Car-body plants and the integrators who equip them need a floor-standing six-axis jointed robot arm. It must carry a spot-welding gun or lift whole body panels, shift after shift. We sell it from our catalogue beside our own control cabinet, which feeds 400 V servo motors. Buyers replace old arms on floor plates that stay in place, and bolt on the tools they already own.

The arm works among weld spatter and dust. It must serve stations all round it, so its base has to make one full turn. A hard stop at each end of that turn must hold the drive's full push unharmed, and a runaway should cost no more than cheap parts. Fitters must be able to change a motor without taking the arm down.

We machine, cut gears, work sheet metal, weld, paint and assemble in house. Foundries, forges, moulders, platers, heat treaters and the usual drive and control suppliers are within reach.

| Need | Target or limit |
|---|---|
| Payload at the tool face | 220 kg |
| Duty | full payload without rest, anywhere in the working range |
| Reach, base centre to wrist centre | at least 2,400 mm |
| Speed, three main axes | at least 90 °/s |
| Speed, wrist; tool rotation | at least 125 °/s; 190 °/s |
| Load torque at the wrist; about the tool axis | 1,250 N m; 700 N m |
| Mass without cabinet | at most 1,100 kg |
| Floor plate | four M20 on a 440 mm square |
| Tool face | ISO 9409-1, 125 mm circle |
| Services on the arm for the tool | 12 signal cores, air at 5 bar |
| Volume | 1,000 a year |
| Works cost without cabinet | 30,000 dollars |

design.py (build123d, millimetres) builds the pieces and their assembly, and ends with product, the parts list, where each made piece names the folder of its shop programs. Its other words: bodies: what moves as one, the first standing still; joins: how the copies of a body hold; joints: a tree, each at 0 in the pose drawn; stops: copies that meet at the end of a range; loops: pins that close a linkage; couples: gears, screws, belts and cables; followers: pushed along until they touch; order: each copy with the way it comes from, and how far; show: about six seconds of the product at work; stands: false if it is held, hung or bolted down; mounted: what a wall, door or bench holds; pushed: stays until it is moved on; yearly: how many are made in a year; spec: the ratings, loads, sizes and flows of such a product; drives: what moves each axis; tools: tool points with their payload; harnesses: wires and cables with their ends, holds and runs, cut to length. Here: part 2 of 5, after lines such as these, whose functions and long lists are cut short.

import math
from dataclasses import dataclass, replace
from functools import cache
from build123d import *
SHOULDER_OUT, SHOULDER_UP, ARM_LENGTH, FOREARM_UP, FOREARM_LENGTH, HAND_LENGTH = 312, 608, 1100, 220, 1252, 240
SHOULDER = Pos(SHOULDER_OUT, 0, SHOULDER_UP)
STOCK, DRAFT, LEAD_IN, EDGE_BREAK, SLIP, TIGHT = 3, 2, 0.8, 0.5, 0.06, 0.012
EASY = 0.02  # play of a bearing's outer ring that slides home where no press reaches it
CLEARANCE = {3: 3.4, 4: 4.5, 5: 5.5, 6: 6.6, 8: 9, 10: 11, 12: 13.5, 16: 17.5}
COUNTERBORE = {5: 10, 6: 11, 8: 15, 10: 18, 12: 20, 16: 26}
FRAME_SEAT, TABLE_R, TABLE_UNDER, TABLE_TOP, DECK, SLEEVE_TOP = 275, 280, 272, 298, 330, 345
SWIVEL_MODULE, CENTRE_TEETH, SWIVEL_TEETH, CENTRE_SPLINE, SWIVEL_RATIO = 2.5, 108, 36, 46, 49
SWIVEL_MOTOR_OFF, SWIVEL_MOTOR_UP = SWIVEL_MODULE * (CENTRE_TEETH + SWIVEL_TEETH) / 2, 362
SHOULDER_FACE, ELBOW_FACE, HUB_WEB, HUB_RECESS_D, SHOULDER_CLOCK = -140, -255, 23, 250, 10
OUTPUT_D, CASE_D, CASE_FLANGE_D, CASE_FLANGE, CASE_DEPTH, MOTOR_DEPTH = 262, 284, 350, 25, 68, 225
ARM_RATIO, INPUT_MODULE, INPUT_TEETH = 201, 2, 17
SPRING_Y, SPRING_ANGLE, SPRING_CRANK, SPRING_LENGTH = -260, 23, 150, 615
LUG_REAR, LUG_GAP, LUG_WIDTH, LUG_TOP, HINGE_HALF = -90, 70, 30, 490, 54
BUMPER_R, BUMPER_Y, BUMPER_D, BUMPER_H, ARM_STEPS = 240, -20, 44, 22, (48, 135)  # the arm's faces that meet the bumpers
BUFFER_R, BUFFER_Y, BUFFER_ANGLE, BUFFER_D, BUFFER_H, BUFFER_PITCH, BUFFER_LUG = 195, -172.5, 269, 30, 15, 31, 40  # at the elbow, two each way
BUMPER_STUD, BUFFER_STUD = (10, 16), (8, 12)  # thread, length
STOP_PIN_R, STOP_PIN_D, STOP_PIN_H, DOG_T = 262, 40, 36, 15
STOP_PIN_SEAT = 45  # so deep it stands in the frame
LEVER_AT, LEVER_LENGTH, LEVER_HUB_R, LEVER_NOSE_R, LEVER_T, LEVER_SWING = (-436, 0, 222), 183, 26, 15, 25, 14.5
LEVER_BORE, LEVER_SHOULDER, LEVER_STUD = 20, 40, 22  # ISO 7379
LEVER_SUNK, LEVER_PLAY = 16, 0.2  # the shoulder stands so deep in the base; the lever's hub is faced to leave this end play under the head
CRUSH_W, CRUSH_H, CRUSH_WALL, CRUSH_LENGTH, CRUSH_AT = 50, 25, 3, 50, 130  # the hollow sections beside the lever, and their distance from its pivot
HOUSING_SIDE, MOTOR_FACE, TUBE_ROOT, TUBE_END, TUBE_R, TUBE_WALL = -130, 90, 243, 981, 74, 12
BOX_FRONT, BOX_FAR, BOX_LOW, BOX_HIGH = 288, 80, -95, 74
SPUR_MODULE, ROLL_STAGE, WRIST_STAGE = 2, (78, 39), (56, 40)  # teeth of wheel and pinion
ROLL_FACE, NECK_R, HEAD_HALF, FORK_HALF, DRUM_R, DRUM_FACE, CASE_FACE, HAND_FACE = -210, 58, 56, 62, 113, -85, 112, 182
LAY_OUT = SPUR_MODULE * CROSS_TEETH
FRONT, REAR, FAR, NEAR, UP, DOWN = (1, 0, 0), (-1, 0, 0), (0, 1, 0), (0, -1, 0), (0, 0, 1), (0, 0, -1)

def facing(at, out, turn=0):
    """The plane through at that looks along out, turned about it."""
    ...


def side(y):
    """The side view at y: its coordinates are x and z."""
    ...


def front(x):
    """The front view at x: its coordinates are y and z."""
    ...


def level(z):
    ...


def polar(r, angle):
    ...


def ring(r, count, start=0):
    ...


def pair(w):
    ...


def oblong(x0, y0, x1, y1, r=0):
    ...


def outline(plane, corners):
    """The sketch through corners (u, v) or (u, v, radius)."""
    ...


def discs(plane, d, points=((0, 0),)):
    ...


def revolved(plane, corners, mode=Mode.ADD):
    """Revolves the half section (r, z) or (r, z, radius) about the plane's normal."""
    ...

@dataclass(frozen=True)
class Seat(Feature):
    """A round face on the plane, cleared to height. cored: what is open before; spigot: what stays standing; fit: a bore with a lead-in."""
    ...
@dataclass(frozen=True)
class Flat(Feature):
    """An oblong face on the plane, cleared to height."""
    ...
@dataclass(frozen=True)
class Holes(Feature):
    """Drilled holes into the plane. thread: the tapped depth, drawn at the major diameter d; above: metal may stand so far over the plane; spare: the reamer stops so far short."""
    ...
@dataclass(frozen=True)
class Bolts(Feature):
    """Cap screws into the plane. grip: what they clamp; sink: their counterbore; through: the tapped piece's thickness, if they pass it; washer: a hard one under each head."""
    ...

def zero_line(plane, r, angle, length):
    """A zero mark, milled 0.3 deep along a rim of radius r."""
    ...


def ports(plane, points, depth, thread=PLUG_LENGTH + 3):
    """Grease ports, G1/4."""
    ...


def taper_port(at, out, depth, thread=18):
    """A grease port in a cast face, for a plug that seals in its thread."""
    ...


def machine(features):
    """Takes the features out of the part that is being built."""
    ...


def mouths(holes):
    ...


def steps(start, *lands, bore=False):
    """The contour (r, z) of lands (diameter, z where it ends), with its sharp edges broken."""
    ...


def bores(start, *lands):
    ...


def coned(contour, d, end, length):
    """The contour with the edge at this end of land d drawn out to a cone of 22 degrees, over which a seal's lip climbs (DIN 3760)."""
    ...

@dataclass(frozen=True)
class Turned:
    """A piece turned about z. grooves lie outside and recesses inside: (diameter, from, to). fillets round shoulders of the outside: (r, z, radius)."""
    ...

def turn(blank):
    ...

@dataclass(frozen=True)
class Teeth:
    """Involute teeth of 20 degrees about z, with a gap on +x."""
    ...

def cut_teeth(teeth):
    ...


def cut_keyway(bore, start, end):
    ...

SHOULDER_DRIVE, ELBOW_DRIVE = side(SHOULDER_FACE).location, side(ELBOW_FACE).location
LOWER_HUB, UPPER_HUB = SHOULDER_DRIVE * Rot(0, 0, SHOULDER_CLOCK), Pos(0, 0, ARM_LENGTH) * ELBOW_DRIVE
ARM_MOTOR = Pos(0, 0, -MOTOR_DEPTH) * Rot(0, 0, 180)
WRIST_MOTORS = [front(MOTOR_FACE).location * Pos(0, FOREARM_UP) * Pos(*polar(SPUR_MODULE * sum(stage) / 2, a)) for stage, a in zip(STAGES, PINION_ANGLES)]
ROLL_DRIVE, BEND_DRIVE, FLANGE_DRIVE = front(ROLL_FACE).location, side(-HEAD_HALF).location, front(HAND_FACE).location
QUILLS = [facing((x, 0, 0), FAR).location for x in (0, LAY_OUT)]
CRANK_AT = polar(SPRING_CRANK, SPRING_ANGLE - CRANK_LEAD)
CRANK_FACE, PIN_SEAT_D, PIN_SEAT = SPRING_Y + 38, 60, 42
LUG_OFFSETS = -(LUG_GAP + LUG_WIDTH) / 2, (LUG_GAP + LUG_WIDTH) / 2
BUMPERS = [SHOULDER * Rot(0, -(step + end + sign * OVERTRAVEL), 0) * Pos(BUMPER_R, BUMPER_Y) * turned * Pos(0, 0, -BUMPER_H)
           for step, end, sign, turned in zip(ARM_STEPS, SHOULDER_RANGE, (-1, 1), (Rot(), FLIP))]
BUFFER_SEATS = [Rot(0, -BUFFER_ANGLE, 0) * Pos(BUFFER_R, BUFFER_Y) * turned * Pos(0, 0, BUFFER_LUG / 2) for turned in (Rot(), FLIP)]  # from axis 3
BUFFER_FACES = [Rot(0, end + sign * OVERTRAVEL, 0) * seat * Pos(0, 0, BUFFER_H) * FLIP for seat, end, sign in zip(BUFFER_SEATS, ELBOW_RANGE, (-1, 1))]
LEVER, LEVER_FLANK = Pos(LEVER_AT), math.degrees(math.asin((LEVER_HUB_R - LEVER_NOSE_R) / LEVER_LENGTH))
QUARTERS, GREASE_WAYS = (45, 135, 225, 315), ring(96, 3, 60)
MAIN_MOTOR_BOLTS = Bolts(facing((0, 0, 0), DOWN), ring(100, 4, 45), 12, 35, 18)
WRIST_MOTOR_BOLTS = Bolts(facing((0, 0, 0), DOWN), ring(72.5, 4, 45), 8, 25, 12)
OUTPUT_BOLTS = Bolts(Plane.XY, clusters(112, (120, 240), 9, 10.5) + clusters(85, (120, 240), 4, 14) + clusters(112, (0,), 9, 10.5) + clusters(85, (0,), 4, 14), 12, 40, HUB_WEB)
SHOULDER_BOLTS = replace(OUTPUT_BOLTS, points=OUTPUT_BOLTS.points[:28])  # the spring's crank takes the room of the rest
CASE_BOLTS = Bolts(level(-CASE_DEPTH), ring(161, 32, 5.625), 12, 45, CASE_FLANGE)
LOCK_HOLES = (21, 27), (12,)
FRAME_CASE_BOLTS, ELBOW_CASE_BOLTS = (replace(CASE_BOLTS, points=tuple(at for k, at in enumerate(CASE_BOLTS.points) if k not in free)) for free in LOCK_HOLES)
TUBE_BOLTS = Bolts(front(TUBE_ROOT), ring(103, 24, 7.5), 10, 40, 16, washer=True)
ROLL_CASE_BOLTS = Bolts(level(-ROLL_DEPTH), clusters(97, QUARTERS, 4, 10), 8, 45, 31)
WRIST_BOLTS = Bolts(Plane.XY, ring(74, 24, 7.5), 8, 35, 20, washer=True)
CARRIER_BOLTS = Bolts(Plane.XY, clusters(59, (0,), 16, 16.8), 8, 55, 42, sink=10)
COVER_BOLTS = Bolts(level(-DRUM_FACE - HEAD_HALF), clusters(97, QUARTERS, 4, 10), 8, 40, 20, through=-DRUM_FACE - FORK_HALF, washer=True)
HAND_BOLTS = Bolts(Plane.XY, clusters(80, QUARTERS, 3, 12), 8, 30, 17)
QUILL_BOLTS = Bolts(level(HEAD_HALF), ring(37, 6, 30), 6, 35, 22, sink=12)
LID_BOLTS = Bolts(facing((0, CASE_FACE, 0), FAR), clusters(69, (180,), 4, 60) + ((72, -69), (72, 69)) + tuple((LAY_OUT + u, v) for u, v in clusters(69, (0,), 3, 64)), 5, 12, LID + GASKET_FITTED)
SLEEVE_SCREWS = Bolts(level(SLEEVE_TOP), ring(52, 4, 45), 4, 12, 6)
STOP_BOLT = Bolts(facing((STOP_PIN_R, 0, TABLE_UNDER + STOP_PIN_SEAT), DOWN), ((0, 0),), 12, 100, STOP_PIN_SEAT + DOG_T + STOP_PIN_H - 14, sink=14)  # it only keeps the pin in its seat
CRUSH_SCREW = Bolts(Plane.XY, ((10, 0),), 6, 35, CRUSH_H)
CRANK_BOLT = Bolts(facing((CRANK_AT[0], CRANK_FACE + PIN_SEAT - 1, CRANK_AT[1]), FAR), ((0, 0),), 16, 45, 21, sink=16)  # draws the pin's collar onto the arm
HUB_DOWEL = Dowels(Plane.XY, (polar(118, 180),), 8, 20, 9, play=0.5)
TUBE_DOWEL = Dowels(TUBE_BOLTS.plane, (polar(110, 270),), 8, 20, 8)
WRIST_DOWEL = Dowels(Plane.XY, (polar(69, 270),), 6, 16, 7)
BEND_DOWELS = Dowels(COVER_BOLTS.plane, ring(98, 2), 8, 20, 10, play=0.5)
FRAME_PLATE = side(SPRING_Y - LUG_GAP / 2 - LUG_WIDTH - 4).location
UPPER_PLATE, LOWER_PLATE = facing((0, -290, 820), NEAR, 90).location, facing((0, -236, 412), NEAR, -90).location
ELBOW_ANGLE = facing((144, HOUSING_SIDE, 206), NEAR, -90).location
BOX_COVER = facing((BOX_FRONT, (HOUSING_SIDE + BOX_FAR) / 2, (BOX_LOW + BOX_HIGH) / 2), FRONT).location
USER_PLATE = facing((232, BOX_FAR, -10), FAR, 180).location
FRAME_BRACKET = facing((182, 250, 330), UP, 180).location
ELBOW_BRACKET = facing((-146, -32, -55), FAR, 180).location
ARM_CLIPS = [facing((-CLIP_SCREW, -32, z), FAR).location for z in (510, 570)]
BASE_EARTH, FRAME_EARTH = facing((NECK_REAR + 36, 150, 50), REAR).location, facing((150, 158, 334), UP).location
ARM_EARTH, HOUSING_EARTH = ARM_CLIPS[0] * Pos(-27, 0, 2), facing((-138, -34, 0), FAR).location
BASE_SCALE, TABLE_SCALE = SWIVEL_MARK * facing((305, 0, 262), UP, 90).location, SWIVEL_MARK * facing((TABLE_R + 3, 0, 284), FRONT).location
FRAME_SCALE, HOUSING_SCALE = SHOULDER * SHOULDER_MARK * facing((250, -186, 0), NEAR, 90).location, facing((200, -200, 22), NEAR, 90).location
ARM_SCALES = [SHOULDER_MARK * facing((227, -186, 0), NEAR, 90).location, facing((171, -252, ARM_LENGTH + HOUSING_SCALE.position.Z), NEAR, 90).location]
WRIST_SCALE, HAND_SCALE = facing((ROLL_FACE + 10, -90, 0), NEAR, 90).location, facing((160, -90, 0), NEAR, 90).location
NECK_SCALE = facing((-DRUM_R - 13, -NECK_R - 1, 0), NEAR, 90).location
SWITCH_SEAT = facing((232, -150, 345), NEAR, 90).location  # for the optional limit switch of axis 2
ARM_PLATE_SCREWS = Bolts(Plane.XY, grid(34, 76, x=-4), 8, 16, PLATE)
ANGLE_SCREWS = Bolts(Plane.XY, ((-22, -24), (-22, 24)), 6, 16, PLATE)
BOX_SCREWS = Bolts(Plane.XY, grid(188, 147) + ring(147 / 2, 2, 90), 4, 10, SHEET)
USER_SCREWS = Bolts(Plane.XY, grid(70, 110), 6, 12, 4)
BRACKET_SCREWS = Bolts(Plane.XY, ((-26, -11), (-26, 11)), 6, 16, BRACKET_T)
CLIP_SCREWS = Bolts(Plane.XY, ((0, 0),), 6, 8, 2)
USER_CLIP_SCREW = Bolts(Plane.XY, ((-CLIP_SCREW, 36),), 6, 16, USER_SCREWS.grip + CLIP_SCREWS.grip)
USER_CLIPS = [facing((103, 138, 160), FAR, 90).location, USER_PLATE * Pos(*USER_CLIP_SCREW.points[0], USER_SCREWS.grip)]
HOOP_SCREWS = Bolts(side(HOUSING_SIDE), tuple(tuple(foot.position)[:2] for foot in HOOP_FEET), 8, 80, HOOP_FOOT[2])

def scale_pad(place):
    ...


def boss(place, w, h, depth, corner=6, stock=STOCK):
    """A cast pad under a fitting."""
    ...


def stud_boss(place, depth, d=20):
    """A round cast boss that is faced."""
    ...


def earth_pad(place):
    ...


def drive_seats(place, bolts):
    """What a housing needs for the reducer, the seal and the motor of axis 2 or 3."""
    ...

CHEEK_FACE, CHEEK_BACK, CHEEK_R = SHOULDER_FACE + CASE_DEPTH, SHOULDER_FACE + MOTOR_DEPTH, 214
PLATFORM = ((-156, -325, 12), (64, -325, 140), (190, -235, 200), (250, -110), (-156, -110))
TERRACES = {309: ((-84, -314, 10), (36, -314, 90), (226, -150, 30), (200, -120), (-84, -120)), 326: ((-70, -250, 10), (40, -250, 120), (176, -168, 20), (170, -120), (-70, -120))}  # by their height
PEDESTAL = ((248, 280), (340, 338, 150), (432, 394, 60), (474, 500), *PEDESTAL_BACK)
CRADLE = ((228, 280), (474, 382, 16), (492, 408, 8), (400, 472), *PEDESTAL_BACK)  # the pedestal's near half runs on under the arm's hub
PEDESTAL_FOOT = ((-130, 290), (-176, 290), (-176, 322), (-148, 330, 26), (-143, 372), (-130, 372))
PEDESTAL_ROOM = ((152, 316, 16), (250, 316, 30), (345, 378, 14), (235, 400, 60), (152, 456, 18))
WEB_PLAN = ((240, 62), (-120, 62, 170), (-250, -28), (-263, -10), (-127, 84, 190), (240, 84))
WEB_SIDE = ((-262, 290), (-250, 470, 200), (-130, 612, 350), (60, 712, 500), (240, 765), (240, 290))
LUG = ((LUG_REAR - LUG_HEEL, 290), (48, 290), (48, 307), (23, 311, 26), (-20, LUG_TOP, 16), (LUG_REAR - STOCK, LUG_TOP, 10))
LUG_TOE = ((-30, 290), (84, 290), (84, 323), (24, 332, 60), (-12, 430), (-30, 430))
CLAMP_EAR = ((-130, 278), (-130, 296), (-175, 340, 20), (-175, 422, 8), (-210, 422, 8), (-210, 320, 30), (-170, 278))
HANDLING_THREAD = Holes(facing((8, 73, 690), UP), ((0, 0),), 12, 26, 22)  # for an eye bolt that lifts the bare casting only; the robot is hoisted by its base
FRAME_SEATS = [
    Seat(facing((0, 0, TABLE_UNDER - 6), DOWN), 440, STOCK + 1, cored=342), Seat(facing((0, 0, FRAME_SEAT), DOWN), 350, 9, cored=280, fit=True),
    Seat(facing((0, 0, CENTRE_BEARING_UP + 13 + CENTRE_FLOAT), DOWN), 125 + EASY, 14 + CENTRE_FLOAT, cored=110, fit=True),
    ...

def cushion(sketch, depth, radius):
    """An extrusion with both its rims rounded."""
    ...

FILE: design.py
@cache
def frame_casting():
    axis2 = Plane(SHOULDER * facing((0, 0, 0), FAR).location)
    with BuildPart() as frame:
        add(cushion(outline(side(56), PEDESTAL), 122, 14))
        add(cushion(outline(side(-44), CRADLE), 102, 7))
        revolved(axis2, [(0, -200), (246, -200), (246, CHEEK_FACE + 2, 16), (0, CHEEK_FACE + 2)], Mode.SUBTRACT)
        add(cushion(outline(front(130), PEDESTAL_FOOT), 68, 6))
        revolved(axis2, [(0, CHEEK_FACE - STOCK), (176, CHEEK_FACE - STOCK), (176, CHEEK_FACE + 4), (192, CHEEK_FACE + 4, 6), (CHEEK_R, 5, 60), (CHEEK_R, 58, 22), (140, CHEEK_BACK - 3), (0, CHEEK_BACK - 3)])
        boss(SHOULDER * facing((0, CHEEK_BACK, 0), FAR).location, 182, 182, 12, 14)
        revolved(Plane.XY, [(0, TABLE_UNDER - 6 - STOCK), (214, TABLE_UNDER - 6 - STOCK), (216, TABLE_UNDER), (TABLE_R, TABLE_UNDER, 5), (TABLE_R, TABLE_TOP, 14), (238, TABLE_TOP + 3, 14),
                            (228, 316, 10), (200, 319, 12), (190, DECK + STOCK, 10), (60, DECK + STOCK, 4), (58, SLEEVE_TOP + STOCK), (0, SLEEVE_TOP + STOCK)])
        add(cushion(outline(level(TABLE_UNDER + 1), PLATFORM), 22, 7))
        # Two terraces and a toe lead the spring's thrust from the lugs to the pedestal
        for top, terrace in TERRACES.items():
            add(cushion(outline(level(280), terrace), top - 280, 8))
        add(cushion(outline(side(SPRING_Y + LUG_GAP / 2 + LUG_WIDTH + 4), LUG_TOE), LUG_WIDTH + 2, 6))
        with BuildPart():
            extrude(outline(level(TABLE_UNDER), WEB_PLAN), 500)
            extrude(outline(side(100), WEB_SIDE), 200, mode=Mode.INTERSECT)
            extrude(outline(side(100), oblong(-10, 385, 134, 565, 40)), 60, mode=Mode.SUBTRACT)  # cable window
        for y in LUG_OFFSETS:
            add(cushion(outline(side(SPRING_Y + y + LUG_WIDTH / 2), LUG), LUG_WIDTH, 6))
        extrude(outline(side(SPRING_Y), ((-84, 290), (20, 290), (4, 352, 12), (-40, 352, 12), (-48, 316, 10), (-84, 316))), LUG_GAP / 2 + 8, both=True)
        boss(FRAME_PLATE * Pos(-40, 338), 64, 64, 12, 10)
        extrude(outline(side(SPRING_Y), CLAMP_EAR), 8, both=True)
        boss(facing((0, SWIVEL_MOTOR_OFF, SWIVEL_MOTOR_UP), UP).location, 174, 182, 31, 18)
        extrude(discs(level(TABLE_UNDER + 4), 148, ((0, SWIVEL_MOTOR_OFF),)), 70)
        boss(FRAME_BRACKET * Pos(-20, 41), 46, 130, 40, stock=0)
        stud_boss(FRAME_EARTH, 30)
        revolved(HANDLING_THREAD.plane, [(0, 0), (12, 0), (12, -20), (9, -30), (0, -30)])
        for place in BUMPERS:
            boss(place * Pos(-20, 0), 88, 64, 36, stock=0)
        boss(SWITCH_SEAT, 40, 24, 12)
        boss(FRAME_SCALE * Pos(0, -5), 38, 28, 52, 2.5)
        boss(TABLE_SCALE, 40, 20, 16, 4, stock=0)
        # Grease chambers of axes 1 and 2
        revolved(axis2, [(0, -100), (139, -100), (139, -39), (156, -39, 5), (188, 0, 20), (188, 42, 14), (120, 56), (33, 56), (33, 100), (0, 100)], Mode.SUBTRACT)
        revolved(Plane.XY, [(0, 250), (172, 250), (172, FRAME_SEAT - STOCK), (141, FRAME_SEAT - STOCK), (141, 279), (143, 282), (143, 313, 3), (56, 313), (56, 331), (37, 331), (37, 360), (0, 360)], Mode.SUBTRACT)
        revolved(facing((0, SWIVEL_MOTOR_OFF, 0), UP), [(0, 281), (53, 281, 3), (53, 311), (51, 314), (51, 372), (0, 372)], Mode.SUBTRACT)
        extrude(outline(side(90), PEDESTAL_ROOM), 140, mode=Mode.SUBTRACT)
        extrude(outline(side(0), ((152, 316, 16), (246, 316, 20), (274, 336, 8), (152, 392, 14))), 122, mode=Mode.SUBTRACT)
        # The stop pin's boss
        revolved(STOP_BOLT.plane, [(0, STOP_PIN_SEAT), (38, STOP_PIN_SEAT, 4), (38, -12, 14), (14, -36, 8), (0, -36)])
        extrude(discs(STOP_BOLT.plane.offset(STOCK), STOP_PIN_D - 2 * STOCK), STOP_PIN_SEAT, mode=Mode.SUBTRACT)
    return frame.part


def make_turning_frame():
    with BuildPart() as frame:
        add(frame_casting())
        machine(FRAME_SEATS)
    return frame.part


# ---------------------------------------------------------------- lower arm

LOWER_HUB_R, LOWER_HUB_OFF, UPPER_HUB_R, UPPER_HUB_OFF, ARM_WALL, ARM_NOTCH = 192, 32, 160, -6, 14, 832
ARM_WAIST = ((230, -146, 168), (440, -130, 131), (720, -120, 122), (920, -136, 130))  # z, rear edge, front edge
ARM_NEAR = ((-220, -203), (0, -203), (200, -204), (320, -219), (585, -264), (850, -298), (1100, -328), (1290, -334))  # z, y
ARM_FAR = ((-220, 56), (120, 56), (260, 54), (400, 2), (560, -63), (720, -122), (860, -140), (1290, -156))
HUB_PORTS = [ports(level(HUB_WEB), GREASE_WAYS[1:], HUB_WEB + 2).moved(LOWER_HUB), ports(level(HUB_WEB), GREASE_WAYS, HUB_WEB + 2).moved(UPPER_HUB)]
LOCK_THREAD, HUB_RIM = 22, 27
LOCK_BORES = [Holes(Plane(hub * Pos(*CASE_BOLTS.points[k], height)), ((0, 0),), LOCK_THREAD, height + HUB_RIM + 2, 30)
              for hub, height, free in zip((SHOULDER_DRIVE, UPPER_HUB), (61, 76), LOCK_HOLES) for k in free]  # the lower plugs lie flush, as the spring's cover passes over them
ARM_SEATS = [
    *[f.moved(hub) for hub, bolts in ((LOWER_HUB, SHOULDER_BOLTS), (UPPER_HUB, OUTPUT_BOLTS)) for f in (
        Seat(facing((0, 0, 0), DOWN), OUTPUT_D, 7, cored=100, fit=True), replace(bolts, sink=2).sunk, bolts.clear, HUB_DOWEL.over)],
    *[f for p in HUB_PORTS for f in (Holes(p.plane.offset(2), p.points, 22, 2, flat=True), p)],
    Seat(facing((CRANK_AT[0], CRANK_FACE, CRANK_AT[1]), NEAR), 104, STOCK + 1, cored=50),
    Seat(facing((CRANK_AT[0], CRANK_FACE + PIN_SEAT, CRANK_AT[1]), NEAR), PIN_SEAT_D, PIN_SEAT, cored=50, fit=True), replace(CRANK_BOLT, sink=28).sunk, CRANK_BOLT.clear,
    Holes(Plane(Pos(0, 0, ARM_LENGTH) * BUFFER_SEATS[0] * Rot(0, 0, 90)), pair(BUFFER_PITCH), BUFFER_STUD[0], BUFFER_LUG + 6, BUFFER_LUG + 3),
    *[f for bore in LOCK_BORES for f in (Holes(bore.plane.offset(2 * STOCK), bore.points, 40, 2 * STOCK, flat=True), bore)],
    *[f for place in (UPPER_PLATE, LOWER_PLATE) for f in (Flat(Plane(place * Pos(-3, 0)), 80, 134), ARM_PLATE_SCREWS.moved(place).tapped)],
    Flat(facing((0, 58, 250), FAR), 110, 70), *[CLIP_SCREWS.moved(place).tapped for place in ARM_CLIPS], *earth_pad(ARM_EARTH),
    *[f for place in ARM_SCALES for f in scale_pad(place)]]


def arm_side_view(y, inset):
    """The arm's outline from the side: two hubs and a waist."""
    low, high = LOWER_HUB_R - inset, UPPER_HUB_R - inset
    with BuildSketch(side(y)) as view:
        with BuildLine():
            CenterArc((LOWER_HUB_OFF, 0), low, 180, 180)
            CenterArc((UPPER_HUB_OFF, ARM_LENGTH), high, 0, 180)
            for sign, column in ((-1, 1), (1, 2)):
                waist = [(row[column] - sign * inset, row[0]) for row in ARM_WAIST]
                Spline((LOWER_HUB_OFF + sign * low, 0), *waist, (UPPER_HUB_OFF + sign * high, ARM_LENGTH), tangents=((0, 1), (0, 1)))
        make_face()
    return view.sketch


def arm_front_view(near, far):
    """The arm's outline from the front, between two curves of (z, y)."""
    with BuildSketch(front(0)) as view:
        with BuildLine():
            curves = [Spline(*[(y, z) for z, y in rows]) for rows in (near, far)]
            for end in (0, 1):
                Line(curves[0] @ end, curves[1] @ end)
        make_face()
    return view.sketch


def shifted(rows, dy):
    return [(z, y + dy) for z, y in rows]


@cache
def arm_casting():
    lower, upper = Plane(SHOULDER_DRIVE), Plane(UPPER_HUB)
    recess, floor = HUB_RECESS_D / 2, HUB_WEB + 2
    with BuildPart() as arm:
        extrude(arm_side_view(100, 0), 500, dir=NEAR)
        extrude(arm_front_view(ARM_NEAR, ARM_FAR), 300, both=True, mode=Mode.INTERSECT)
        fillet([e for e in arm.edges() if abs(e.tangent_at(0.5).Y) < 0.9], 13)
        # The channel in the outer face, and the recesses for the hub bolts
        with BuildPart(mode=Mode.SUBTRACT):
            extrude(outline(side(0), ((-84, 245, 40), (84, 245, 40), (70, 700), (76, 1010), (-76, 1010), (-70, 700))), 400)
            extrude(arm_front_view(shifted(ARM_NEAR, -40), shifted(ARM_NEAR, 15)), 100, both=True, mode=Mode.INTERSECT)
        revolved(upper, [(0, floor - 8), (62, floor - 8, 5), (68, floor, 5), (recess, floor, 3), (recess + 4, 48, 40), (recess + 44, 110), (0, 110)], Mode.SUBTRACT)
        extrude(outline(front(-100), oblong(-360, ARM_LENGTH - 16, -312, ARM_LENGTH + 16, 10)), -90, mode=Mode.SUBTRACT)
        with BuildPart(mode=Mode.SUBTRACT):
            revolved(lower, [(0, floor - 8), (62, floor - 8, 5), (68, floor, 5), (recess, floor, 3), (recess + 28, 80), (0, 80)])
            revolved(Plane(SHOULDER_DRIVE * Pos(12, 14)), [(0, 38), (108, 38), (190, 79), (0, 79)])
            extrude(outline(lower, ((5, 190), (66, -4, 40), (200, -52), (200, 190))), 90, mode=Mode.SUBTRACT)
        # Room for the frame's cheek, the elbow housing and both reducers; a step in front and a heel behind meet the bumpers
        extrude(outline(side(BUMPER_Y), (polar(190, ARM_STEPS[1]), (*polar(BUMPER_R + 28, ARM_STEPS[1]), 5), (-130, 300))), BUMPER_D / 2 + 4, both=True)
        extrude(discs(side(CHEEK_FACE - 6), 2 * CHEEK_R + 16), -200, mode=Mode.SUBTRACT)
        extrude(outline(side(CHEEK_FACE - 6), ((0, 0), polar(400, ARM_STEPS[0]), (400, -250), (0, -250))), -200, mode=Mode.SUBTRACT)
        extrude(outline(front(0), ((-208, ARM_NOTCH, 16), (0, ARM_NOTCH), (0, 1300), (-208, 1300))), 200, both=True, mode=Mode.SUBTRACT)
        for hub in (lower, upper):
            revolved(hub, [(0, 4), (48, 4), (52, -STOCK), (OUTPUT_D / 2 - STOCK, -STOCK), (OUTPUT_D / 2 - STOCK, -7), (145, -7), (145, -HUB_RIM), (181, -HUB_RIM), (181, -90), (0, -90)], Mode.SUBTRACT)
        extrude(outline(lower.offset(-HUB_RIM), ((0, 0), *[polar(250, angle) for angle in (141, 185, 230, 274)])), -60, mode=Mode.SUBTRACT)
        with BuildPart(mode=Mode.SUBTRACT):  # pocket behind the crank
            revolved(lower, oblong(143, -40, 200, 30, 10))
            extrude(outline(lower.offset(-50), ((0, 0), polar(300, -52), (300, 0), polar(300, 48))), 100, mode=Mode.INTERSECT)
            extrude(discs(lower, 128, (CRANK_AT,)), 40, mode=Mode.SUBTRACT)
        # The cored box, and the two windows that carry its core
        with BuildPart(mode=Mode.SUBTRACT):
            extrude(arm_side_view(100, ARM_WALL), 500, dir=NEAR)
            extrude(arm_front_view(shifted(ARM_NEAR, 15 + ARM_WALL), shifted(ARM_FAR, -ARM_WALL)), 300, both=True, mode=Mode.INTERSECT)
            extrude(outline(front(0), ((-400, 130), (100, 130), (100, ARM_NOTCH - ARM_WALL), (-224, ARM_NOTCH - ARM_WALL, 20), (-224, 1000), (-400, 1000))), 300, both=True, mode=Mode.INTERSECT)
            revolved(lower, [(0, 100), (160, 100), (160, -12), (196, -12), (196, -48), (CHEEK_R + 8 + ARM_WALL, -48), (CHEEK_R + 8 + ARM_WALL, -250), (0, -250)], Mode.SUBTRACT)
            revolved(upper, [(0, 100), (160, 100), (160, -12), (196, -12), (196, -100), (0, -100)], Mode.SUBTRACT)
            extrude(outline(side(CHEEK_FACE - 6 - ARM_WALL), ((0, 0), polar(400, ARM_STEPS[0] + 8), (400, 0))), -200, mode=Mode.SUBTRACT)
        for z0, z1, y in ((700, 776, -240), (482, 610, -200)):
            extrude(outline(side(y), oblong(-27, z0, 27, z1, 26)), 100, mode=Mode.SUBTRACT)
        revolved(facing((CRANK_AT[0], CRANK_FACE, CRANK_AT[1]), NEAR), [(0, -24), (56, -24), (48, STOCK), (0, STOCK)])
        extrude(discs(side(CRANK_FACE + PIN_SEAT - STOCK), PIN_SEAT_D - 2 * STOCK, (CRANK_AT,)), 60, mode=Mode.SUBTRACT)
        for bore in LOCK_BORES:
            revolved(bore.plane, [(0, 2 - bore.depth), (16.5, 2 - bore.depth), (16.5, 23 - bore.depth), (20, 28 - bore.depth), (17, STOCK), (0, STOCK)])
        for place in (UPPER_PLATE, LOWER_PLATE):
            boss(place * Pos(-3, 0), 62, 116, 24, 8)
        for place in ARM_CLIPS:
            boss(place * Pos(4, 0), 86, 26, 46, stock=0)
        boss(facing((0, 58, 250), FAR).location, 90, 44, 10)  # gate and clamping pad
        stud_boss(ARM_EARTH, 6)
        boss(Pos(0, 0, ARM_LENGTH) * BUFFER_SEATS[0] * Pos(0, -19), BUFFER_D, 100, BUFFER_LUG, stock=0)
        boss(ARM_SCALES[0] * Pos(0, 12), 40, 42, 24)
        boss(ARM_SCALES[1] * Pos(0, 6), 40, 36, 21)
        boss(UPPER_HUB * Rot(0, 0, 62) * facing((UPPER_HUB_R + 10, 0, 8), FRONT).location, 44, 40, 18, stock=0)
    return arm.part


def make_lower_arm():
    with BuildPart() as arm:
        add(arm_casting())
        machine(ARM_SEATS)
    return arm.part


# ---------------------------------------------------------------- elbow housing and forearm tube

PLATE_BACK, PLATE_FOOT, DRUM_BACK = MOTOR_FACE - STOCK, 93, ELBOW_FACE + MOTOR_DEPTH - STOCK
MOTOR_PLATE = ((-119, 150, 10), (-119, 365, 16), (10, 365, 8), (20, 358, 8), (159, 358, 16), (159, 222, 14), (138, 212, 10), (138, PLATE_FOOT, 14), (-50, PLATE_FOOT, 10))
SADDLE, SADDLE_TOP, SADDLE_NEAR, SADDLE_SWEEP, SADDLE_BLEND = 120, 165, -100, 40, 30  # the saddle under the motors' plate: over and ahead of axis 3, its ends, its radii
MOTOR_BOSS_D, MOTOR_BOSS_DEPTH = 32, 32  # in the grease chamber, over the ends of motor 3's threads
GEAR_CASE = ((-112, 108, 30), (-112, 358, 57), (152, 352, 56), (152, 240, 40), (134, 206, 30), (134, 94, 56))
GEAR_ROOM = ((-101, 122, 60), (-101, 348, 45), (140, 338, 45), (140, 244, 30), (120, 208, 30), (120, 105, 46))  # 5 clear of the teeth
GEAR_WALL, TUBE_PILOT, PILOT_PLAY, TUBE_FLANGE_R, RING_STEP = MOTOR_FACE + 22, 172, 0.24, 120, 2.4
PILOT_DEPTH = 40  # the forearm's bore runs out in the gear room
BOX_PORT = ports(facing((238, HOUSING_SIDE, -18), NEAR), ((0, 0),), 20)  # plugged entry for optional lines
GEAR_PORTS = [taper_port((170, y, z), FAR, 22) for y, z in ((134, 172), (152, 272))]  # grease inlet and outlet
PLATE_EARS = [Holes(WRIST_MOTOR_BOLTS.plane, (WRIST_MOTOR_BOLTS.points[corner],), WRIST_MOTOR_BOLTS.tapped.drill, 27).moved(place)
              for place, corner in zip(WRIST_MOTORS, (3, 2))]  # the motors' threads in the plate's top corners are drilled through
HOUSING_SEATS = [
    *drive_seats(ELBOW_DRIVE, ELBOW_CASE_BOLTS),
    *[f.moved(place) for place in WRIST_MOTORS for f in (
        Flat(facing((0, 0, 0), DOWN), 142, 142), Seat(facing((0, 0, 6), DOWN), 110, 6, cored=60, fit=True), WRIST_MOTOR_BOLTS.tapped)],
    *[f.moved(Pos(0, 0, FOREARM_UP)) for f in (
        Seat(front(TUBE_ROOT), 2 * TUBE_FLANGE_R + 10, STOCK + 1, cored=TUBE_PILOT - 8), Seat(front(TUBE_ROOT - RING_STEP), 182.2, RING_STEP, cored=TUBE_PILOT - 8),
        Seat(front(TUBE_ROOT - PILOT_DEPTH), TUBE_PILOT, PILOT_DEPTH - RING_STEP, cored=TUBE_PILOT - 8, fit=True),
        TUBE_BOLTS.tapped, TUBE_DOWEL.under, Seat(front(GEAR_WALL - 15), 32 + EASY, 15, fit=True))],
    Flat(Plane(BOX_COVER), 236, 196), BOX_SCREWS.moved(BOX_COVER).tapped, USER_SCREWS.moved(USER_PLATE).tapped, BOX_PORT, *GEAR_PORTS, *PLATE_EARS,
    CLIP_SCREWS.moved(USER_CLIPS[0]).tapped, USER_CLIP_SCREW.moved(USER_PLATE).tapped,
    Flat(facing((214, 0, 356), UP), 40, 116), Flat(facing((106, 20, 366), UP), 44, 116), Holes(level(356), ((214, -34), (214, 34)), 10, 19, 16), Holes(level(366), ((104, 20), (104, 60)), 10, 19, 16),
    ANGLE_SCREWS.moved(ELBOW_ANGLE).tapped, HOOP_SCREWS.tapped, BRACKET_SCREWS.moved(ELBOW_BRACKET).tapped, *earth_pad(HOUSING_EARTH), *scale_pad(HOUSING_SCALE)]


@cache
def housing_casting():
    drive, forearm = Plane(ELBOW_DRIVE), facing((0, 0, FOREARM_UP), FRONT)
    with BuildPart() as housing:
        revolved(drive, [(0, STOCK - CASE_DEPTH), (176, STOCK - CASE_DEPTH), (176, -100, 6), (164, -108, 8), (162, -150, 30), (128, 3 - MOTOR_DEPTH, 10), (0, 3 - MOTOR_DEPTH)])
        boss(facing((0, ELBOW_FACE + MOTOR_DEPTH, 0), FAR).location, 182, 182, 20, 20)
        add(cushion(outline(front(MOTOR_FACE + 6), GEAR_CASE), 122, 12))
        extrude(outline(front(PLATE_BACK), MOTOR_PLATE), 29)
        # The saddle in which the motors' plate stands on the drum, and its blend into the plate's back
        extrude(outline(side(DRUM_BACK), ((0, 0), (0, SADDLE), (PLATE_BACK, SADDLE, SADDLE_SWEEP), (PLATE_BACK, SADDLE_TOP), (SADDLE, SADDLE_TOP), (SADDLE, 0))), DRUM_BACK - SADDLE_NEAR)
        extrude(outline(level(PLATE_FOOT), ((0, DRUM_BACK), (PLATE_BACK, DRUM_BACK, SADDLE_BLEND), (PLATE_BACK, 0), (SADDLE, 0), (SADDLE, SADDLE_NEAR), (0, SADDLE_NEAR))), SADDLE - PLATE_FOOT)
        revolved(forearm, [(0, 196), (TUBE_FLANGE_R - 14, 196), (TUBE_FLANGE_R + 1, 214, 8), (TUBE_FLANGE_R + 1, TUBE_ROOT + STOCK), (0, TUBE_ROOT + STOCK)])
        add(cushion(outline(side(HOUSING_SIDE + 36), ((-110, 100), (30, 190, 60), (40, 228, 16), (92, 228, 10), (100, 240, 10), (196, 240, 12), (196, 40), (0, 40))), 36, 7))
        add(cushion(outline(front(164), oblong(HOUSING_SIDE + 4, 40, BOX_FAR - 2, 150, 10)), 30, 6))
        extrude(outline(front(160), oblong(HOUSING_SIDE, BOX_LOW, BOX_FAR, BOX_HIGH, 9)), BOX_FRONT + STOCK - 160)
        boss(facing((214, 0, 356), UP).location, 24, 96, 36)
        boss(facing((104, 24, 366), UP).location, 22, 96, 22)
        boss(facing((165, -114, 243), UP).location, 62, 22, 10, stock=0)
        boss(facing((186, HOUSING_SIDE - 3, 163), NEAR).location, 14, 60, 10, stock=0)
        boss(facing((104, -122, 278), NEAR).location, 18, 34, 8, stock=0)
        add(cushion(discs(side(HOUSING_SIDE + 41), 56, ((180, 66),)), 40, 10))
        for face, sign, depth in zip(BUFFER_FACES, (-1, 1), (44, 26)):  # the lugs that meet the lower arm's buffers, each with a web to the flange and a heel
            boss(face * Pos(1, sign * 8.5), BUFFER_D + 2, 78, depth, 3, stock=0)
            boss(face * Pos(-25, sign * 15.5), 28, 60, depth + 5, 3, stock=0)
            boss(face * Pos(-8, sign * 34, -8), 48, 26, 48, 3, stock=0)
        stud_boss(HOUSING_EARTH, 44)
        boss(ELBOW_BRACKET * Pos(-20, 0), 46, 48, 44, stock=0)
        # Grease chambers, and the box for the user's lines
        revolved(drive, [(0, 0), (139, 0), (139, -101), (146, -101), (146, -146, 20), (112, 28 - MOTOR_DEPTH, 10), (33, 28 - MOTOR_DEPTH), (33, -240), (0, -240)], Mode.SUBTRACT)
        for place in mouths(MAIN_MOTOR_BOLTS.moved(ELBOW_DRIVE * ARM_MOTOR)):
            stud_boss(place, MOTOR_BOSS_DEPTH, MOTOR_BOSS_D)
        extrude(outline(front(GEAR_WALL), GEAR_ROOM), 94, mode=Mode.SUBTRACT)
        extrude(discs(forearm.offset(200), TUBE_PILOT - 2 * STOCK), 60, mode=Mode.SUBTRACT)
        for place in WRIST_MOTORS:
            extrude(discs(Plane(place).offset(-10), 92), 36, mode=Mode.SUBTRACT)
        extrude(outline(front(176), oblong(HOUSING_SIDE + 26, BOX_LOW + 12, BOX_FAR - 16, BOX_HIGH - 12, 22)), 130, mode=Mode.SUBTRACT)
        extrude(discs(Plane(BOX_COVER).offset(STOCK), 16, BOX_SCREWS.points[4:]), -120)  # ribs for the cover's middle screws
    return housing.part


def make_elbow_housing():
    with BuildPart() as housing:
        add(housing_casting())
        machine(HOUSING_SEATS)
    return housing.part


TUBE_RIBS, RIB_TOP, TUBE_NOSE = (446, 650), 90, 215
TUBE_SEAL_AT = 890  # in a wall that closes the roll reducer's grease chamber

NOSE_KEEPERS = Bolts(facing((0, 0, TUBE_NOSE), DOWN), ring(57, 3), 5, 12, 2)  # their washers hold the roll wheel's bearings
TUBE_BACK = Seat(front(TUBE_ROOT + TUBE_BOLTS.grip), 2 * TUBE_FLANGE_R + 8, 6, spigot=184)
TUBE_PORT = ports(facing((912, 0, 80), UP), ((0, 0),), 24)  # grease inlet of axis 4
TUBE_SEATS = [
    Seat(facing((TUBE_NOSE, 0, 0), REAR), 150, STOCK + 1, cored=80), Seat(facing((TUBE_ROOT, 0, 0), REAR), 2 * TUBE_FLANGE_R + 10, 14, spigot=TUBE_PILOT - PILOT_PLAY),
    Seat(facing((TUBE_NOSE + 32, 0, 0), REAR), 100 - TIGHT, 32, cored=80, fit=True), Seat(facing((TUBE_NOSE + 50, 0, 0), REAR), 90, 18, cored=80, fit=True),
    TUBE_BACK, TUBE_BOLTS.clear_from_below,
    Seat(front(TUBE_END), 226, STOCK + 1, cored=140), Seat(front(TUBE_END - 14), 150, 14, cored=120, fit=True), ROLL_CASE_BOLTS.moved(Pos(FOREARM_LENGTH, 0, 0) * ROLL_DRIVE).tapped,
    *[f for x in TUBE_RIBS for f in (Flat(facing((x, 0, RIB_TOP), UP), 36, 96), Holes(facing((x, 0, RIB_TOP), UP, 90), pair(54), 10, 18, 15))],
    Holes(TUBE_PORT.plane.offset(STOCK), TUBE_PORT.points, 32, STOCK, flat=True), TUBE_PORT, NOSE_KEEPERS.moved(front(0).location).tapped,
    Seat(front(TUBE_SEAL_AT), 72, 10, cored=62, fit=True), TUBE_DOWEL.over]
TUBE_ROOM = [(0, TUBE_NOSE - 60), (41, TUBE_NOSE - 60), (41, 272), (66, 290, 10), (TUBE_R - TUBE_WALL, 430),
             (TUBE_R - TUBE_WALL, TUBE_SEAL_AT - 4, 6), (32, TUBE_SEAL_AT - 4), (32, TUBE_SEAL_AT + 10), (TUBE_R - TUBE_WALL, TUBE_SEAL_AT + 10, 4),
             (TUBE_R - TUBE_WALL, 940), (72, 965), (72, TUBE_END + 60), (0, TUBE_END + 60)]


@cache
def tube_body():
    with BuildPart() as tube:
        revolved(front(0), [(0, TUBE_NOSE - STOCK), (66, TUBE_NOSE - STOCK), (70, 230), (TUBE_PILOT / 2 - 2, 232), (TUBE_PILOT / 2 + STOCK, 235), (TUBE_PILOT / 2 + STOCK, TUBE_ROOT - STOCK),
                            (TUBE_FLANGE_R, TUBE_ROOT - STOCK), (TUBE_FLANGE_R, TUBE_ROOT + 18, 3), (87, TUBE_ROOT + 21.5, 6), (82, 300, 200), (TUBE_R, 440, 600), (TUBE_R, 935, 30),
                            (92, 950, 10), (108, 954, 6), (108, TUBE_END + STOCK), (0, TUBE_END + STOCK)])
        for x in TUBE_RIBS:
            extrude(outline(level(56), oblong(x - 12, -40, x + 12, 40, 10)), RIB_TOP + STOCK - 56, taper=DRAFT)
        extrude(discs(TUBE_PORT.plane.offset(-14), 28), 14 + STOCK, taper=DRAFT)
    return tube.part


def make_forearm_tube():
    with BuildPart() as tube:
        add(tube_body())
        revolved(front(0), TUBE_ROOM, Mode.SUBTRACT)
        machine(TUBE_SEATS)
    return tube.part


# ---------------------------------------------------------------- wrist castings

CARTRIDGE_D, QUILL_D, QUILL_RING = 96, 58, 50
WRIST_BACK = Seat(front(ROLL_FACE + WRIST_BOLTS.grip), 236, 6, spigot=130)
HEAD_PORTS = [taper_port((53, 15, 0), FRONT, 28, 25).moved(Rot(0, angle, 0)) for angle in (-60, 60)]  # grease inlet and drain of the bevel gears; it leaves through the bend reducer and its cover
WRIST_SEATS = [
    Seat(facing((ROLL_FACE, 0, 0), REAR), 196, STOCK + 1, cored=88), Seat(facing((ROLL_FACE + 6, 0, 0), REAR), 110, 6, cored=88, fit=True),
    Seat(facing((ROLL_FACE + 56, 0, 0), REAR), CARTRIDGE_D, 50, cored=88, fit=True),
    WRIST_BACK, WRIST_BOLTS.moved(ROLL_DRIVE).clear_from_below, replace(WRIST_DOWEL.moved(ROLL_DRIVE).over, spare=1),
    Seat(side(-HEAD_HALF), 158, STOCK + 1, cored=90), Seat(side(-HEAD_HALF + 9), 98, 9, cored=90, fit=True), CARRIER_BOLTS.moved(BEND_DRIVE).tapped,
    Seat(facing((0, HEAD_HALF, 0), FAR), 104, STOCK + 1, cored=50), Seat(facing((0, 30, 0), FAR), QUILL_D, HEAD_HALF - 30, cored=50, fit=True), QUILL_BOLTS.moved(QUILLS[0]).tapped,
    *HEAD_PORTS, *scale_pad(WRIST_SCALE), *scale_pad(NECK_SCALE)]


@cache
def wrist_casting():
    with BuildPart() as body:
        revolved(front(0), [(0, ROLL_FACE - STOCK), (92, ROLL_FACE - STOCK), (92, ROLL_FACE + 22, 3), (63, ROLL_FACE + 22, 3), (NECK_R, -150, 60), (NECK_R, -12, 20), (30, 0), (0, 0)])
        revolved(facing((0, 0, 0), FAR), [(0, -HEAD_HALF - STOCK), (75, -HEAD_HALF - STOCK), (75, -48, 3), (70, -42, 6), (70, -22, 30), (48, 36, 30), (48, HEAD_HALF + STOCK), (0, HEAD_HALF + STOCK)])
        for place in (WRIST_SCALE, NECK_SCALE):
            boss(place, 40, 18, 8, 4)
        extrude(outline(front(ROLL_FACE + 2), oblong(84, 4, 110, 28, 5)), 20)  # lug for an optional switch dog
        for port in HEAD_PORTS:
            extrude(discs(port.plane, 20), 10, taper=-10, mode=Mode.SUBTRACT)
        revolved(front(0), [(0, -230), (45, -230), (45, -157), (49.5, -157), (49.5, -58), (52, -50), (52, -38, 4), (26, -12), (0, -12)], Mode.SUBTRACT)
        revolved(facing((0, 0, 0), FAR), [(0, -70), (46, -70), (46, -50), (51.5, -50), (51.5, -26, 10), (32, 24, 10), (32, 33), (26, 33), (26, 70), (0, 70)], Mode.SUBTRACT)
    return body.part


def make_wrist_body():
    with BuildPart() as body:
        add(wrist_casting())
        machine(WRIST_SEATS)
    return body.part


BEND_LIMIT, CASE_R, CASE_WALL, CASE_FLOOR, FORK_SEAL_AT = 128, 76, 14, 87, 65.5
HAND_PORTS = ports(side(-86), ((133, 46), (133, -46)), 30)
CASE_PORTS = [taper_port((LAY_OUT - 5, CASE_FLOOR + 11, -CASE_R), DOWN, 21), taper_port((-CASE_R + 0.5, CASE_FLOOR + 11, 0), REAR, 21)]  # grease inlet and outlet of the spur gears
DRUM_LINE = zero_line(side(DRUM_FACE), DRUM_R, 180, -DRUM_FACE - FORK_HALF)
HAND_SEATS = [
    Seat(side(DRUM_FACE), 2 * DRUM_R + 4, 8, cored=164), Seat(side(-FORK_HALF + 2), 172, -DRUM_FACE - FORK_HALF + 2, cored=164, fit=True), replace(COVER_BOLTS.moved(BEND_DRIVE).tapped, depth=40, thread=31),
    Flat(facing((LAY_OUT / 2, CASE_FACE, 0), FAR), LAY_OUT + 2 * CASE_R + 10, 2 * CASE_R + 10), LID_BOLTS.tapped,
    *[Seat(facing((x, CASE_FLOOR + 1, 0), FAR), 2 * (CASE_R - CASE_WALL), CASE_FACE - CASE_FLOOR, cored=110) for x in (0, LAY_OUT)],  # the walls round the spur gears
    Seat(facing((0, CASE_FLOOR - 13, 0), FAR), 115 + EASY, 13, cored=100, fit=True), Seat(facing((0, FORK_SEAL_AT, 0), FAR), 110, CASE_FLOOR - 13 - FORK_SEAL_AT, cored=100, fit=True),
    Seat(facing((LAY_OUT, CASE_FLOOR - 2, 0), FAR), 100, 3, cored=50), Seat(facing((LAY_OUT, HEAD_HALF, 0), FAR), 94, CASE_FLOOR - 2 - HEAD_HALF, cored=50),
    Seat(facing((LAY_OUT, 30, 0), FAR), QUILL_D, HEAD_HALF - 30, cored=50, fit=True), QUILL_BOLTS.moved(QUILLS[1]).tapped,
    Seat(facing((LAY_OUT, 13, 0), FAR), QUILL_D - 0.5, 18, cored=48),  # the wall round the mitre gear
    Seat(front(HAND_FACE), 190, 18, cored=130), Seat(front(HAND_FACE - 9), 140, 9, cored=96, fit=True), HAND_BOLTS.moved(FLANGE_DRIVE).tapped,
    Holes(HAND_PORTS.plane.offset(STOCK), HAND_PORTS.points, 26, STOCK, flat=True), HAND_PORTS, *CASE_PORTS, BEND_DOWELS.moved(BEND_DRIVE).under, *scale_pad(HAND_SCALE)]


def case_outline(y, r):
    """The outline of the spur gear case on the far cheek."""
    with BuildSketch(facing((LAY_OUT / 2, y, 0), FAR)) as view:
        SlotCenterToCenter(LAY_OUT, 2 * r)
    return view.sketch


@cache
def hand_casting():
    with BuildPart() as hand:
        revolved(front(0), [(0, 60), (72, 60), (84, 135, 60), (89, 160, 30), (89, HAND_FACE + STOCK), (0, HAND_FACE + STOCK)])
        add(cushion(outline(side(-24), ((50, -92), (122, -66, 60), (176, -62, 12), (176, 62, 12), (122, 66, 60), (50, 92))), 59, 9))
        extrude(case_outline(30, CASE_R), CASE_FACE + STOCK - 30)
        # The gap between the cheeks, in which the wrist's head and neck swing
        swing = [polar(300, 180 - BEND_LIMIT), (-300, 300), (-300, -300), polar(300, BEND_LIMIT - 180), (0, 0)]
        extrude(outline(side(0), swing), FORK_HALF, both=True, mode=Mode.SUBTRACT)
        revolved(side(0), [(0, -FORK_HALF), (54, -FORK_HALF), (54, -44), (63, -25), (73, 10), (73, 18), (83, 40), (83, FORK_HALF), (0, FORK_HALF)], Mode.SUBTRACT)
        for sign in (-1, 1):
            x, z = polar(1, sign * (180 - BEND_LIMIT))
            revolved(facing((0, 0, 0), (x, 0, z)), [(0, 0), (NECK_R + 2.5, 0), (NECK_R + 2.5, 148), (66, 178), (84, 178), (84, 185), (96, 185), (96, 300), (0, 300)], Mode.SUBTRACT)
        revolved(side(0), [(0, FORK_HALF), (DRUM_R, FORK_HALF, 5), (DRUM_R, STOCK - DRUM_FACE), (0, STOCK - DRUM_FACE)])
        extrude(discs(HAND_PORTS.plane.offset(STOCK), 24, HAND_PORTS.points), -12)
        boss(HAND_SCALE, 42, 26, 12, 4)
        boss(facing((172, 0, 90), UP).location, 14, 76, 14, 4, stock=0)
        extrude(discs(side(-FORK_HALF), 172 - 2 * STOCK), 40, mode=Mode.SUBTRACT)
        extrude(case_outline(CASE_FLOOR, CASE_R - CASE_WALL - 2), 50, mode=Mode.SUBTRACT)
        extrude(discs(side(CASE_FLOOR), 102), CASE_FLOOR - FORK_HALF, mode=Mode.SUBTRACT)
        revolved(facing((LAY_OUT, 0, 0), FAR), [(0, -22), (24, -22, 12), (24, 8), (26, 14), (26, 100), (0, 100)], Mode.SUBTRACT)
        revolved(front(0), [(0, LAY_OUT), (24, LAY_OUT), (31, LAY_OUT + 14), (31, HAND_FACE - 23), (49, HAND_FACE - 23), (49, HAND_FACE - 9 + STOCK), (67, HAND_FACE - 9 + STOCK), (67, 200), (0, 200)], Mode.SUBTRACT)
        extrude(outline(side(0), ((LAY_OUT - 16, 0, 8), (LAY_OUT + 10, -30, 8), (148, -30, 6), (148, 30, 6), (LAY_OUT + 10, 30, 8))), 60, mode=Mode.SUBTRACT)
        extrude(outline(side(-50), oblong(112, -50, 148, 50, 14)), 18, mode=Mode.SUBTRACT)
    return hand.part


def make_swinging_housing():
    with BuildPart() as hand:
        add(hand_casting())
        machine([*HAND_SEATS, DRUM_LINE])
    return hand.part


COVER_RIM, COVER_SEAT, COVER_EDGE, COVER_CROWN, SLOT_WIDTH = 29.5, 41, 58, 83, 17  # from the reducer's mounting face
COVER_PORTS = [ports(level(COVER_CROWN - 2), ((0, 0),), 24, 19), ports(level(COVER_EDGE + 3), ring(96, 2, 90), 16, 14)]
COVER_WAYS = [Holes(Plane(Rot(0, 0, a) * Pos(86, 0, 46) * Rot(0, -98, 0)), ((0, 0),), 5, 8, above=1) for a in (90, 270)]  # from the outer ports, over the O-ring
COVER_SEATS = [
    Seat(facing((0, 0, COVER_RIM), DOWN), 2 * DRUM_R + 8, STOCK + 1, cored=200), Seat(facing((0, 0, COVER_SEAT), DOWN), 212, COVER_SEAT - COVER_RIM, cored=160, fit=True),
    Seat(facing((0, 0, COVER_SEAT + 15), DOWN), 173, 15, cored=160),
    *[f for p in COVER_PORTS for f in (Holes(p.plane.offset(14), p.points, 20, 14, flat=True), p)], replace(COVER_BOLTS.clear, depth=10)]


@cache
def cover_casting():
    with BuildPart() as cover:
        with BuildSketch(Plane.XZ) as section:
            with BuildLine():
                Polyline((0, 66), (60, 64), (79, 60), (83, 57), (84, COVER_SEAT - STOCK), (102, COVER_SEAT - STOCK), (103, COVER_RIM - STOCK), (DRUM_R, COVER_RIM - STOCK), (DRUM_R - 1.5, COVER_EDGE))
                TangentArc((0, COVER_CROWN), (DRUM_R - 1.5, COVER_EDGE), tangent=(1, 0))
                Line((0, COVER_CROWN), (0, 66))
            make_face()
            fillet(section.vertices().sort_by_distance((DRUM_R, COVER_EDGE, 0))[0], 6)
        revolve(axis=Axis.Z)
    return cover.part


def cover_slots(width):
    """The floors of the slots in which the cover's bolt heads lie."""
    with BuildSketch(COVER_BOLTS.clear.plane) as slots:
        for first in range(0, len(COVER_BOLTS.points), 4):
            a, b, _, c = COVER_BOLTS.points[first:first + 4]
            SlotArc(Edge.make_three_point_arc(a, b, c), width)
    return slots.sketch


def make_wrist_cover():
    with BuildPart() as cover:
        add(cover_casting())
        extrude(cover_slots(SLOT_WIDTH), 30, dir=UP, mode=Mode.SUBTRACT)
        machine(COVER_SEATS + COVER_WAYS)
    return cover.part


# ---------------------------------------------------------------- gears and shafts of axes 1 to 3

# All gears are case-hardened to 60 HRC, and their seats ground afterwards. Their flanks bear 470 MPa at most at rated torque and 740 at peak, of 1,400.
MAIN_SHAFT, MAIN_SHAFT_END, WRIST_SHAFT, WRIST_SHOULDER, PINION_LENGTH = 35, 55, 22, 25, 45
MAIN_KEYWAY, SWIVEL_BEARING_AT = (6, MAIN_SHAFT_END - 5), 22
CHIP_ROOM = ((43, MAIN_KEYWAY[1], MAIN_SHAFT_END),)
SWIVEL_GEAR_TEETH, INPUT_GEAR_TEETH = Teeth(SWIVEL_MODULE, SWIVEL_TEETH, 52, 77, 0.15), Teeth(INPUT_MODULE, INPUT_TEETH, 116, 150)
CENTRE_GEAR_TEETH = Teeth(SWIVEL_MODULE, CENTRE_SPLINE, -88, -54), Teeth(SWIVEL_MODULE, CENTRE_TEETH, -28, -6, 0.15)  # a hob of 50 runs out between them
SWIVEL_GEAR = Turned(steps(6, (60 + TIGHT, 44), (70, SWIVEL_GEAR_TEETH.start), SWIVEL_GEAR_TEETH.rim), bores(6, (MAIN_SHAFT, MAIN_SHAFT_END), (9, 68), (14, SWIVEL_GEAR_TEETH.end)),
                     ((57, SWIVEL_BEARING_AT - 2.15, SWIVEL_BEARING_AT),), CHIP_ROOM)
INPUT_GEAR = Turned(steps(6, (60, 66), INPUT_GEAR_TEETH.rim), bores(6, (MAIN_SHAFT, MAIN_SHAFT_END), (9, INPUT_GEAR_TEETH.end)), ((29, 98, INPUT_GEAR_TEETH.start),), CHIP_ROOM)
CENTRE_GEAR = Turned(steps(-88, (CENTRE_GEAR_TEETH[0].rim[0], -28), CENTRE_GEAR_TEETH[1].rim, (106, 0), (100 + TIGHT, 13)), bores(-88, (86, 13)), ((106, -54, -30),))
SLEEVE_TRACK, SLEEVE_LENGTH = 79.9, 209
CABLE_SLEEVE = Turned(coned(steps(-SLEEVE_LENGTH, (SLEEVE_TRACK, 30 - SLEEVE_LENGTH), (80 - SLIP, 0), (116, 6)), SLEEVE_TRACK, -SLEEVE_LENGTH, 6),
                      [(37, -SLEEVE_LENGTH), (35.6, 1.5 - SLEEVE_LENGTH), (35, 5 - SLEEVE_LENGTH), (35, -2), (36, 2.5), (38, 5), (41, 6)], ((75.2, -10, -6),))
STOP_PIN = Turned(steps(0, (STOP_PIN_D - SLIP, STOP_BOLT.grip + STOP_BOLT.sink)), bores(0, (CLEARANCE[STOP_BOLT.size], STOP_BOLT.grip), (COUNTERBORE[STOP_BOLT.size], STOP_BOLT.grip + STOP_BOLT.sink)))
LEVER_HOLE = Holes(level(LEVER_T), ((0, 0),), LEVER_BORE, LEVER_T + 2, reamed=True)
LEVER_FACE = Seat(level(LEVER_SHOULDER - LEVER_SUNK - LEVER_PLAY), 34, STOCK, cored=LEVER_BORE)
SLEEVE_HOLES = SLEEVE_SCREWS.moved(Pos(0, 0, -SLEEVE_TOP)).clear


def make_swivel_input_gear():
    with BuildPart() as gear:
        turn(SWIVEL_GEAR)
        cut_keyway(MAIN_SHAFT, *MAIN_KEYWAY)
        cut_teeth(SWIVEL_GEAR_TEETH)
    return gear.part


def make_arm_input_gear():
    with BuildPart() as gear:
        turn(INPUT_GEAR)
        cut_keyway(MAIN_SHAFT, *MAIN_KEYWAY)
        cut_teeth(INPUT_GEAR_TEETH)
    return gear.part


def make_centre_gear():
    with BuildPart() as gear:
        turn(CENTRE_GEAR)
        for teeth in CENTRE_GEAR_TEETH:
            cut_teeth(teeth)
    return gear.part


def make_cable_sleeve():
    with BuildPart() as sleeve:
        turn(CABLE_SLEEVE)
        machine([SLEEVE_HOLES])
    return sleeve.part


def make_stop_pin():
    return shaft(STOP_PIN)


def make_stop_lever():
    """The stop pin swings it aside, so that axis 1 reaches 180 degrees each way; at 181.5 it lies on a crush tube. The drive's peak bends it with 220 MPa, a crash with 900 of its 1,200."""
    hub, nose = (Vector(x, 0) + Vector(polar(r, 90 - LEVER_FLANK)) for x, r in ((0, LEVER_HUB_R), (LEVER_LENGTH, LEVER_NOSE_R)))
    with BuildPart() as lever:
        with BuildSketch():
            with BuildLine():
                arcs = [ThreePointArc(flank, (tip, 0), (flank.X, -flank.Y)) for flank, tip in ((hub, -LEVER_HUB_R), (nose, LEVER_LENGTH + LEVER_NOSE_R))]
                for end in (0, 1):
                    Line(arcs[0] @ end, arcs[1] @ end)
            make_face()
        extrude(amount=LEVER_T, dir=UP)
        machine([LEVER_HOLE, LEVER_FACE])
    return lever.part


def make_crush_tube():
    """It holds the drive's peak, 45 kN, unharmed. In a runaway it folds by 35 mm at 130 kN: with the brake that takes 6 kJ by 194 degrees. It is then replaced."""
    with BuildPart() as tube:
        end = facing((0, 0, CRUSH_H / 2), FRONT)
        extrude(outline(end, centred(CRUSH_W, CRUSH_H, 2 * CRUSH_WALL)), CRUSH_LENGTH)
        extrude(outline(end, centred(CRUSH_W - 2 * CRUSH_WALL, CRUSH_H - 2 * CRUSH_WALL, CRUSH_WALL)), CRUSH_LENGTH, mode=Mode.SUBTRACT)
        machine([CRUSH_SCREW.clear])
    return tube.part


# ---------------------------------------------------------------- elbow gears and the three nested shafts; z counts from axis 3

ROLL_WHEEL_CUT, ROLL_PINION_CUT = Teeth(SPUR_MODULE, ROLL_STAGE[0], 173, 193), Teeth(SPUR_MODULE, ROLL_STAGE[1], 57, 79)
BEND_WHEEL_CUT, FLANGE_WHEEL_CUT, PINION_CUT = Teeth(SPUR_MODULE, WRIST_STAGE[0], 143, 159), Teeth(SPUR_MODULE, WRIST_STAGE[0], 116, 132), Teeth(SPUR_MODULE, WRIST_STAGE[1], 0, 18)
ROLL_PINION = Turned(steps(0, (40, ROLL_PINION_CUT.start), ROLL_PINION_CUT.rim), bores(0, (WRIST_SHAFT, PINION_LENGTH), (30, ROLL_PINION_CUT.end)))
PINION = Turned(steps(0, PINION_CUT.rim, (36, PINION_LENGTH)), bores(0, (WRIST_SHAFT, PINION_LENGTH)))
ROLL_SPLINE, BEND_SPLINE, FLANGE_SPLINE, GEAR_SPLINE = (1, 47), (1, 33), (0.8, 19), (0.5, 27)  # module, teeth; gears sit on theirs without play
SPLINE_TIP, SPLINE_BORE, SPLINE_NECK, RUN_OUT = 14.5, 12.8, 12, 8  # of the small gears' spline
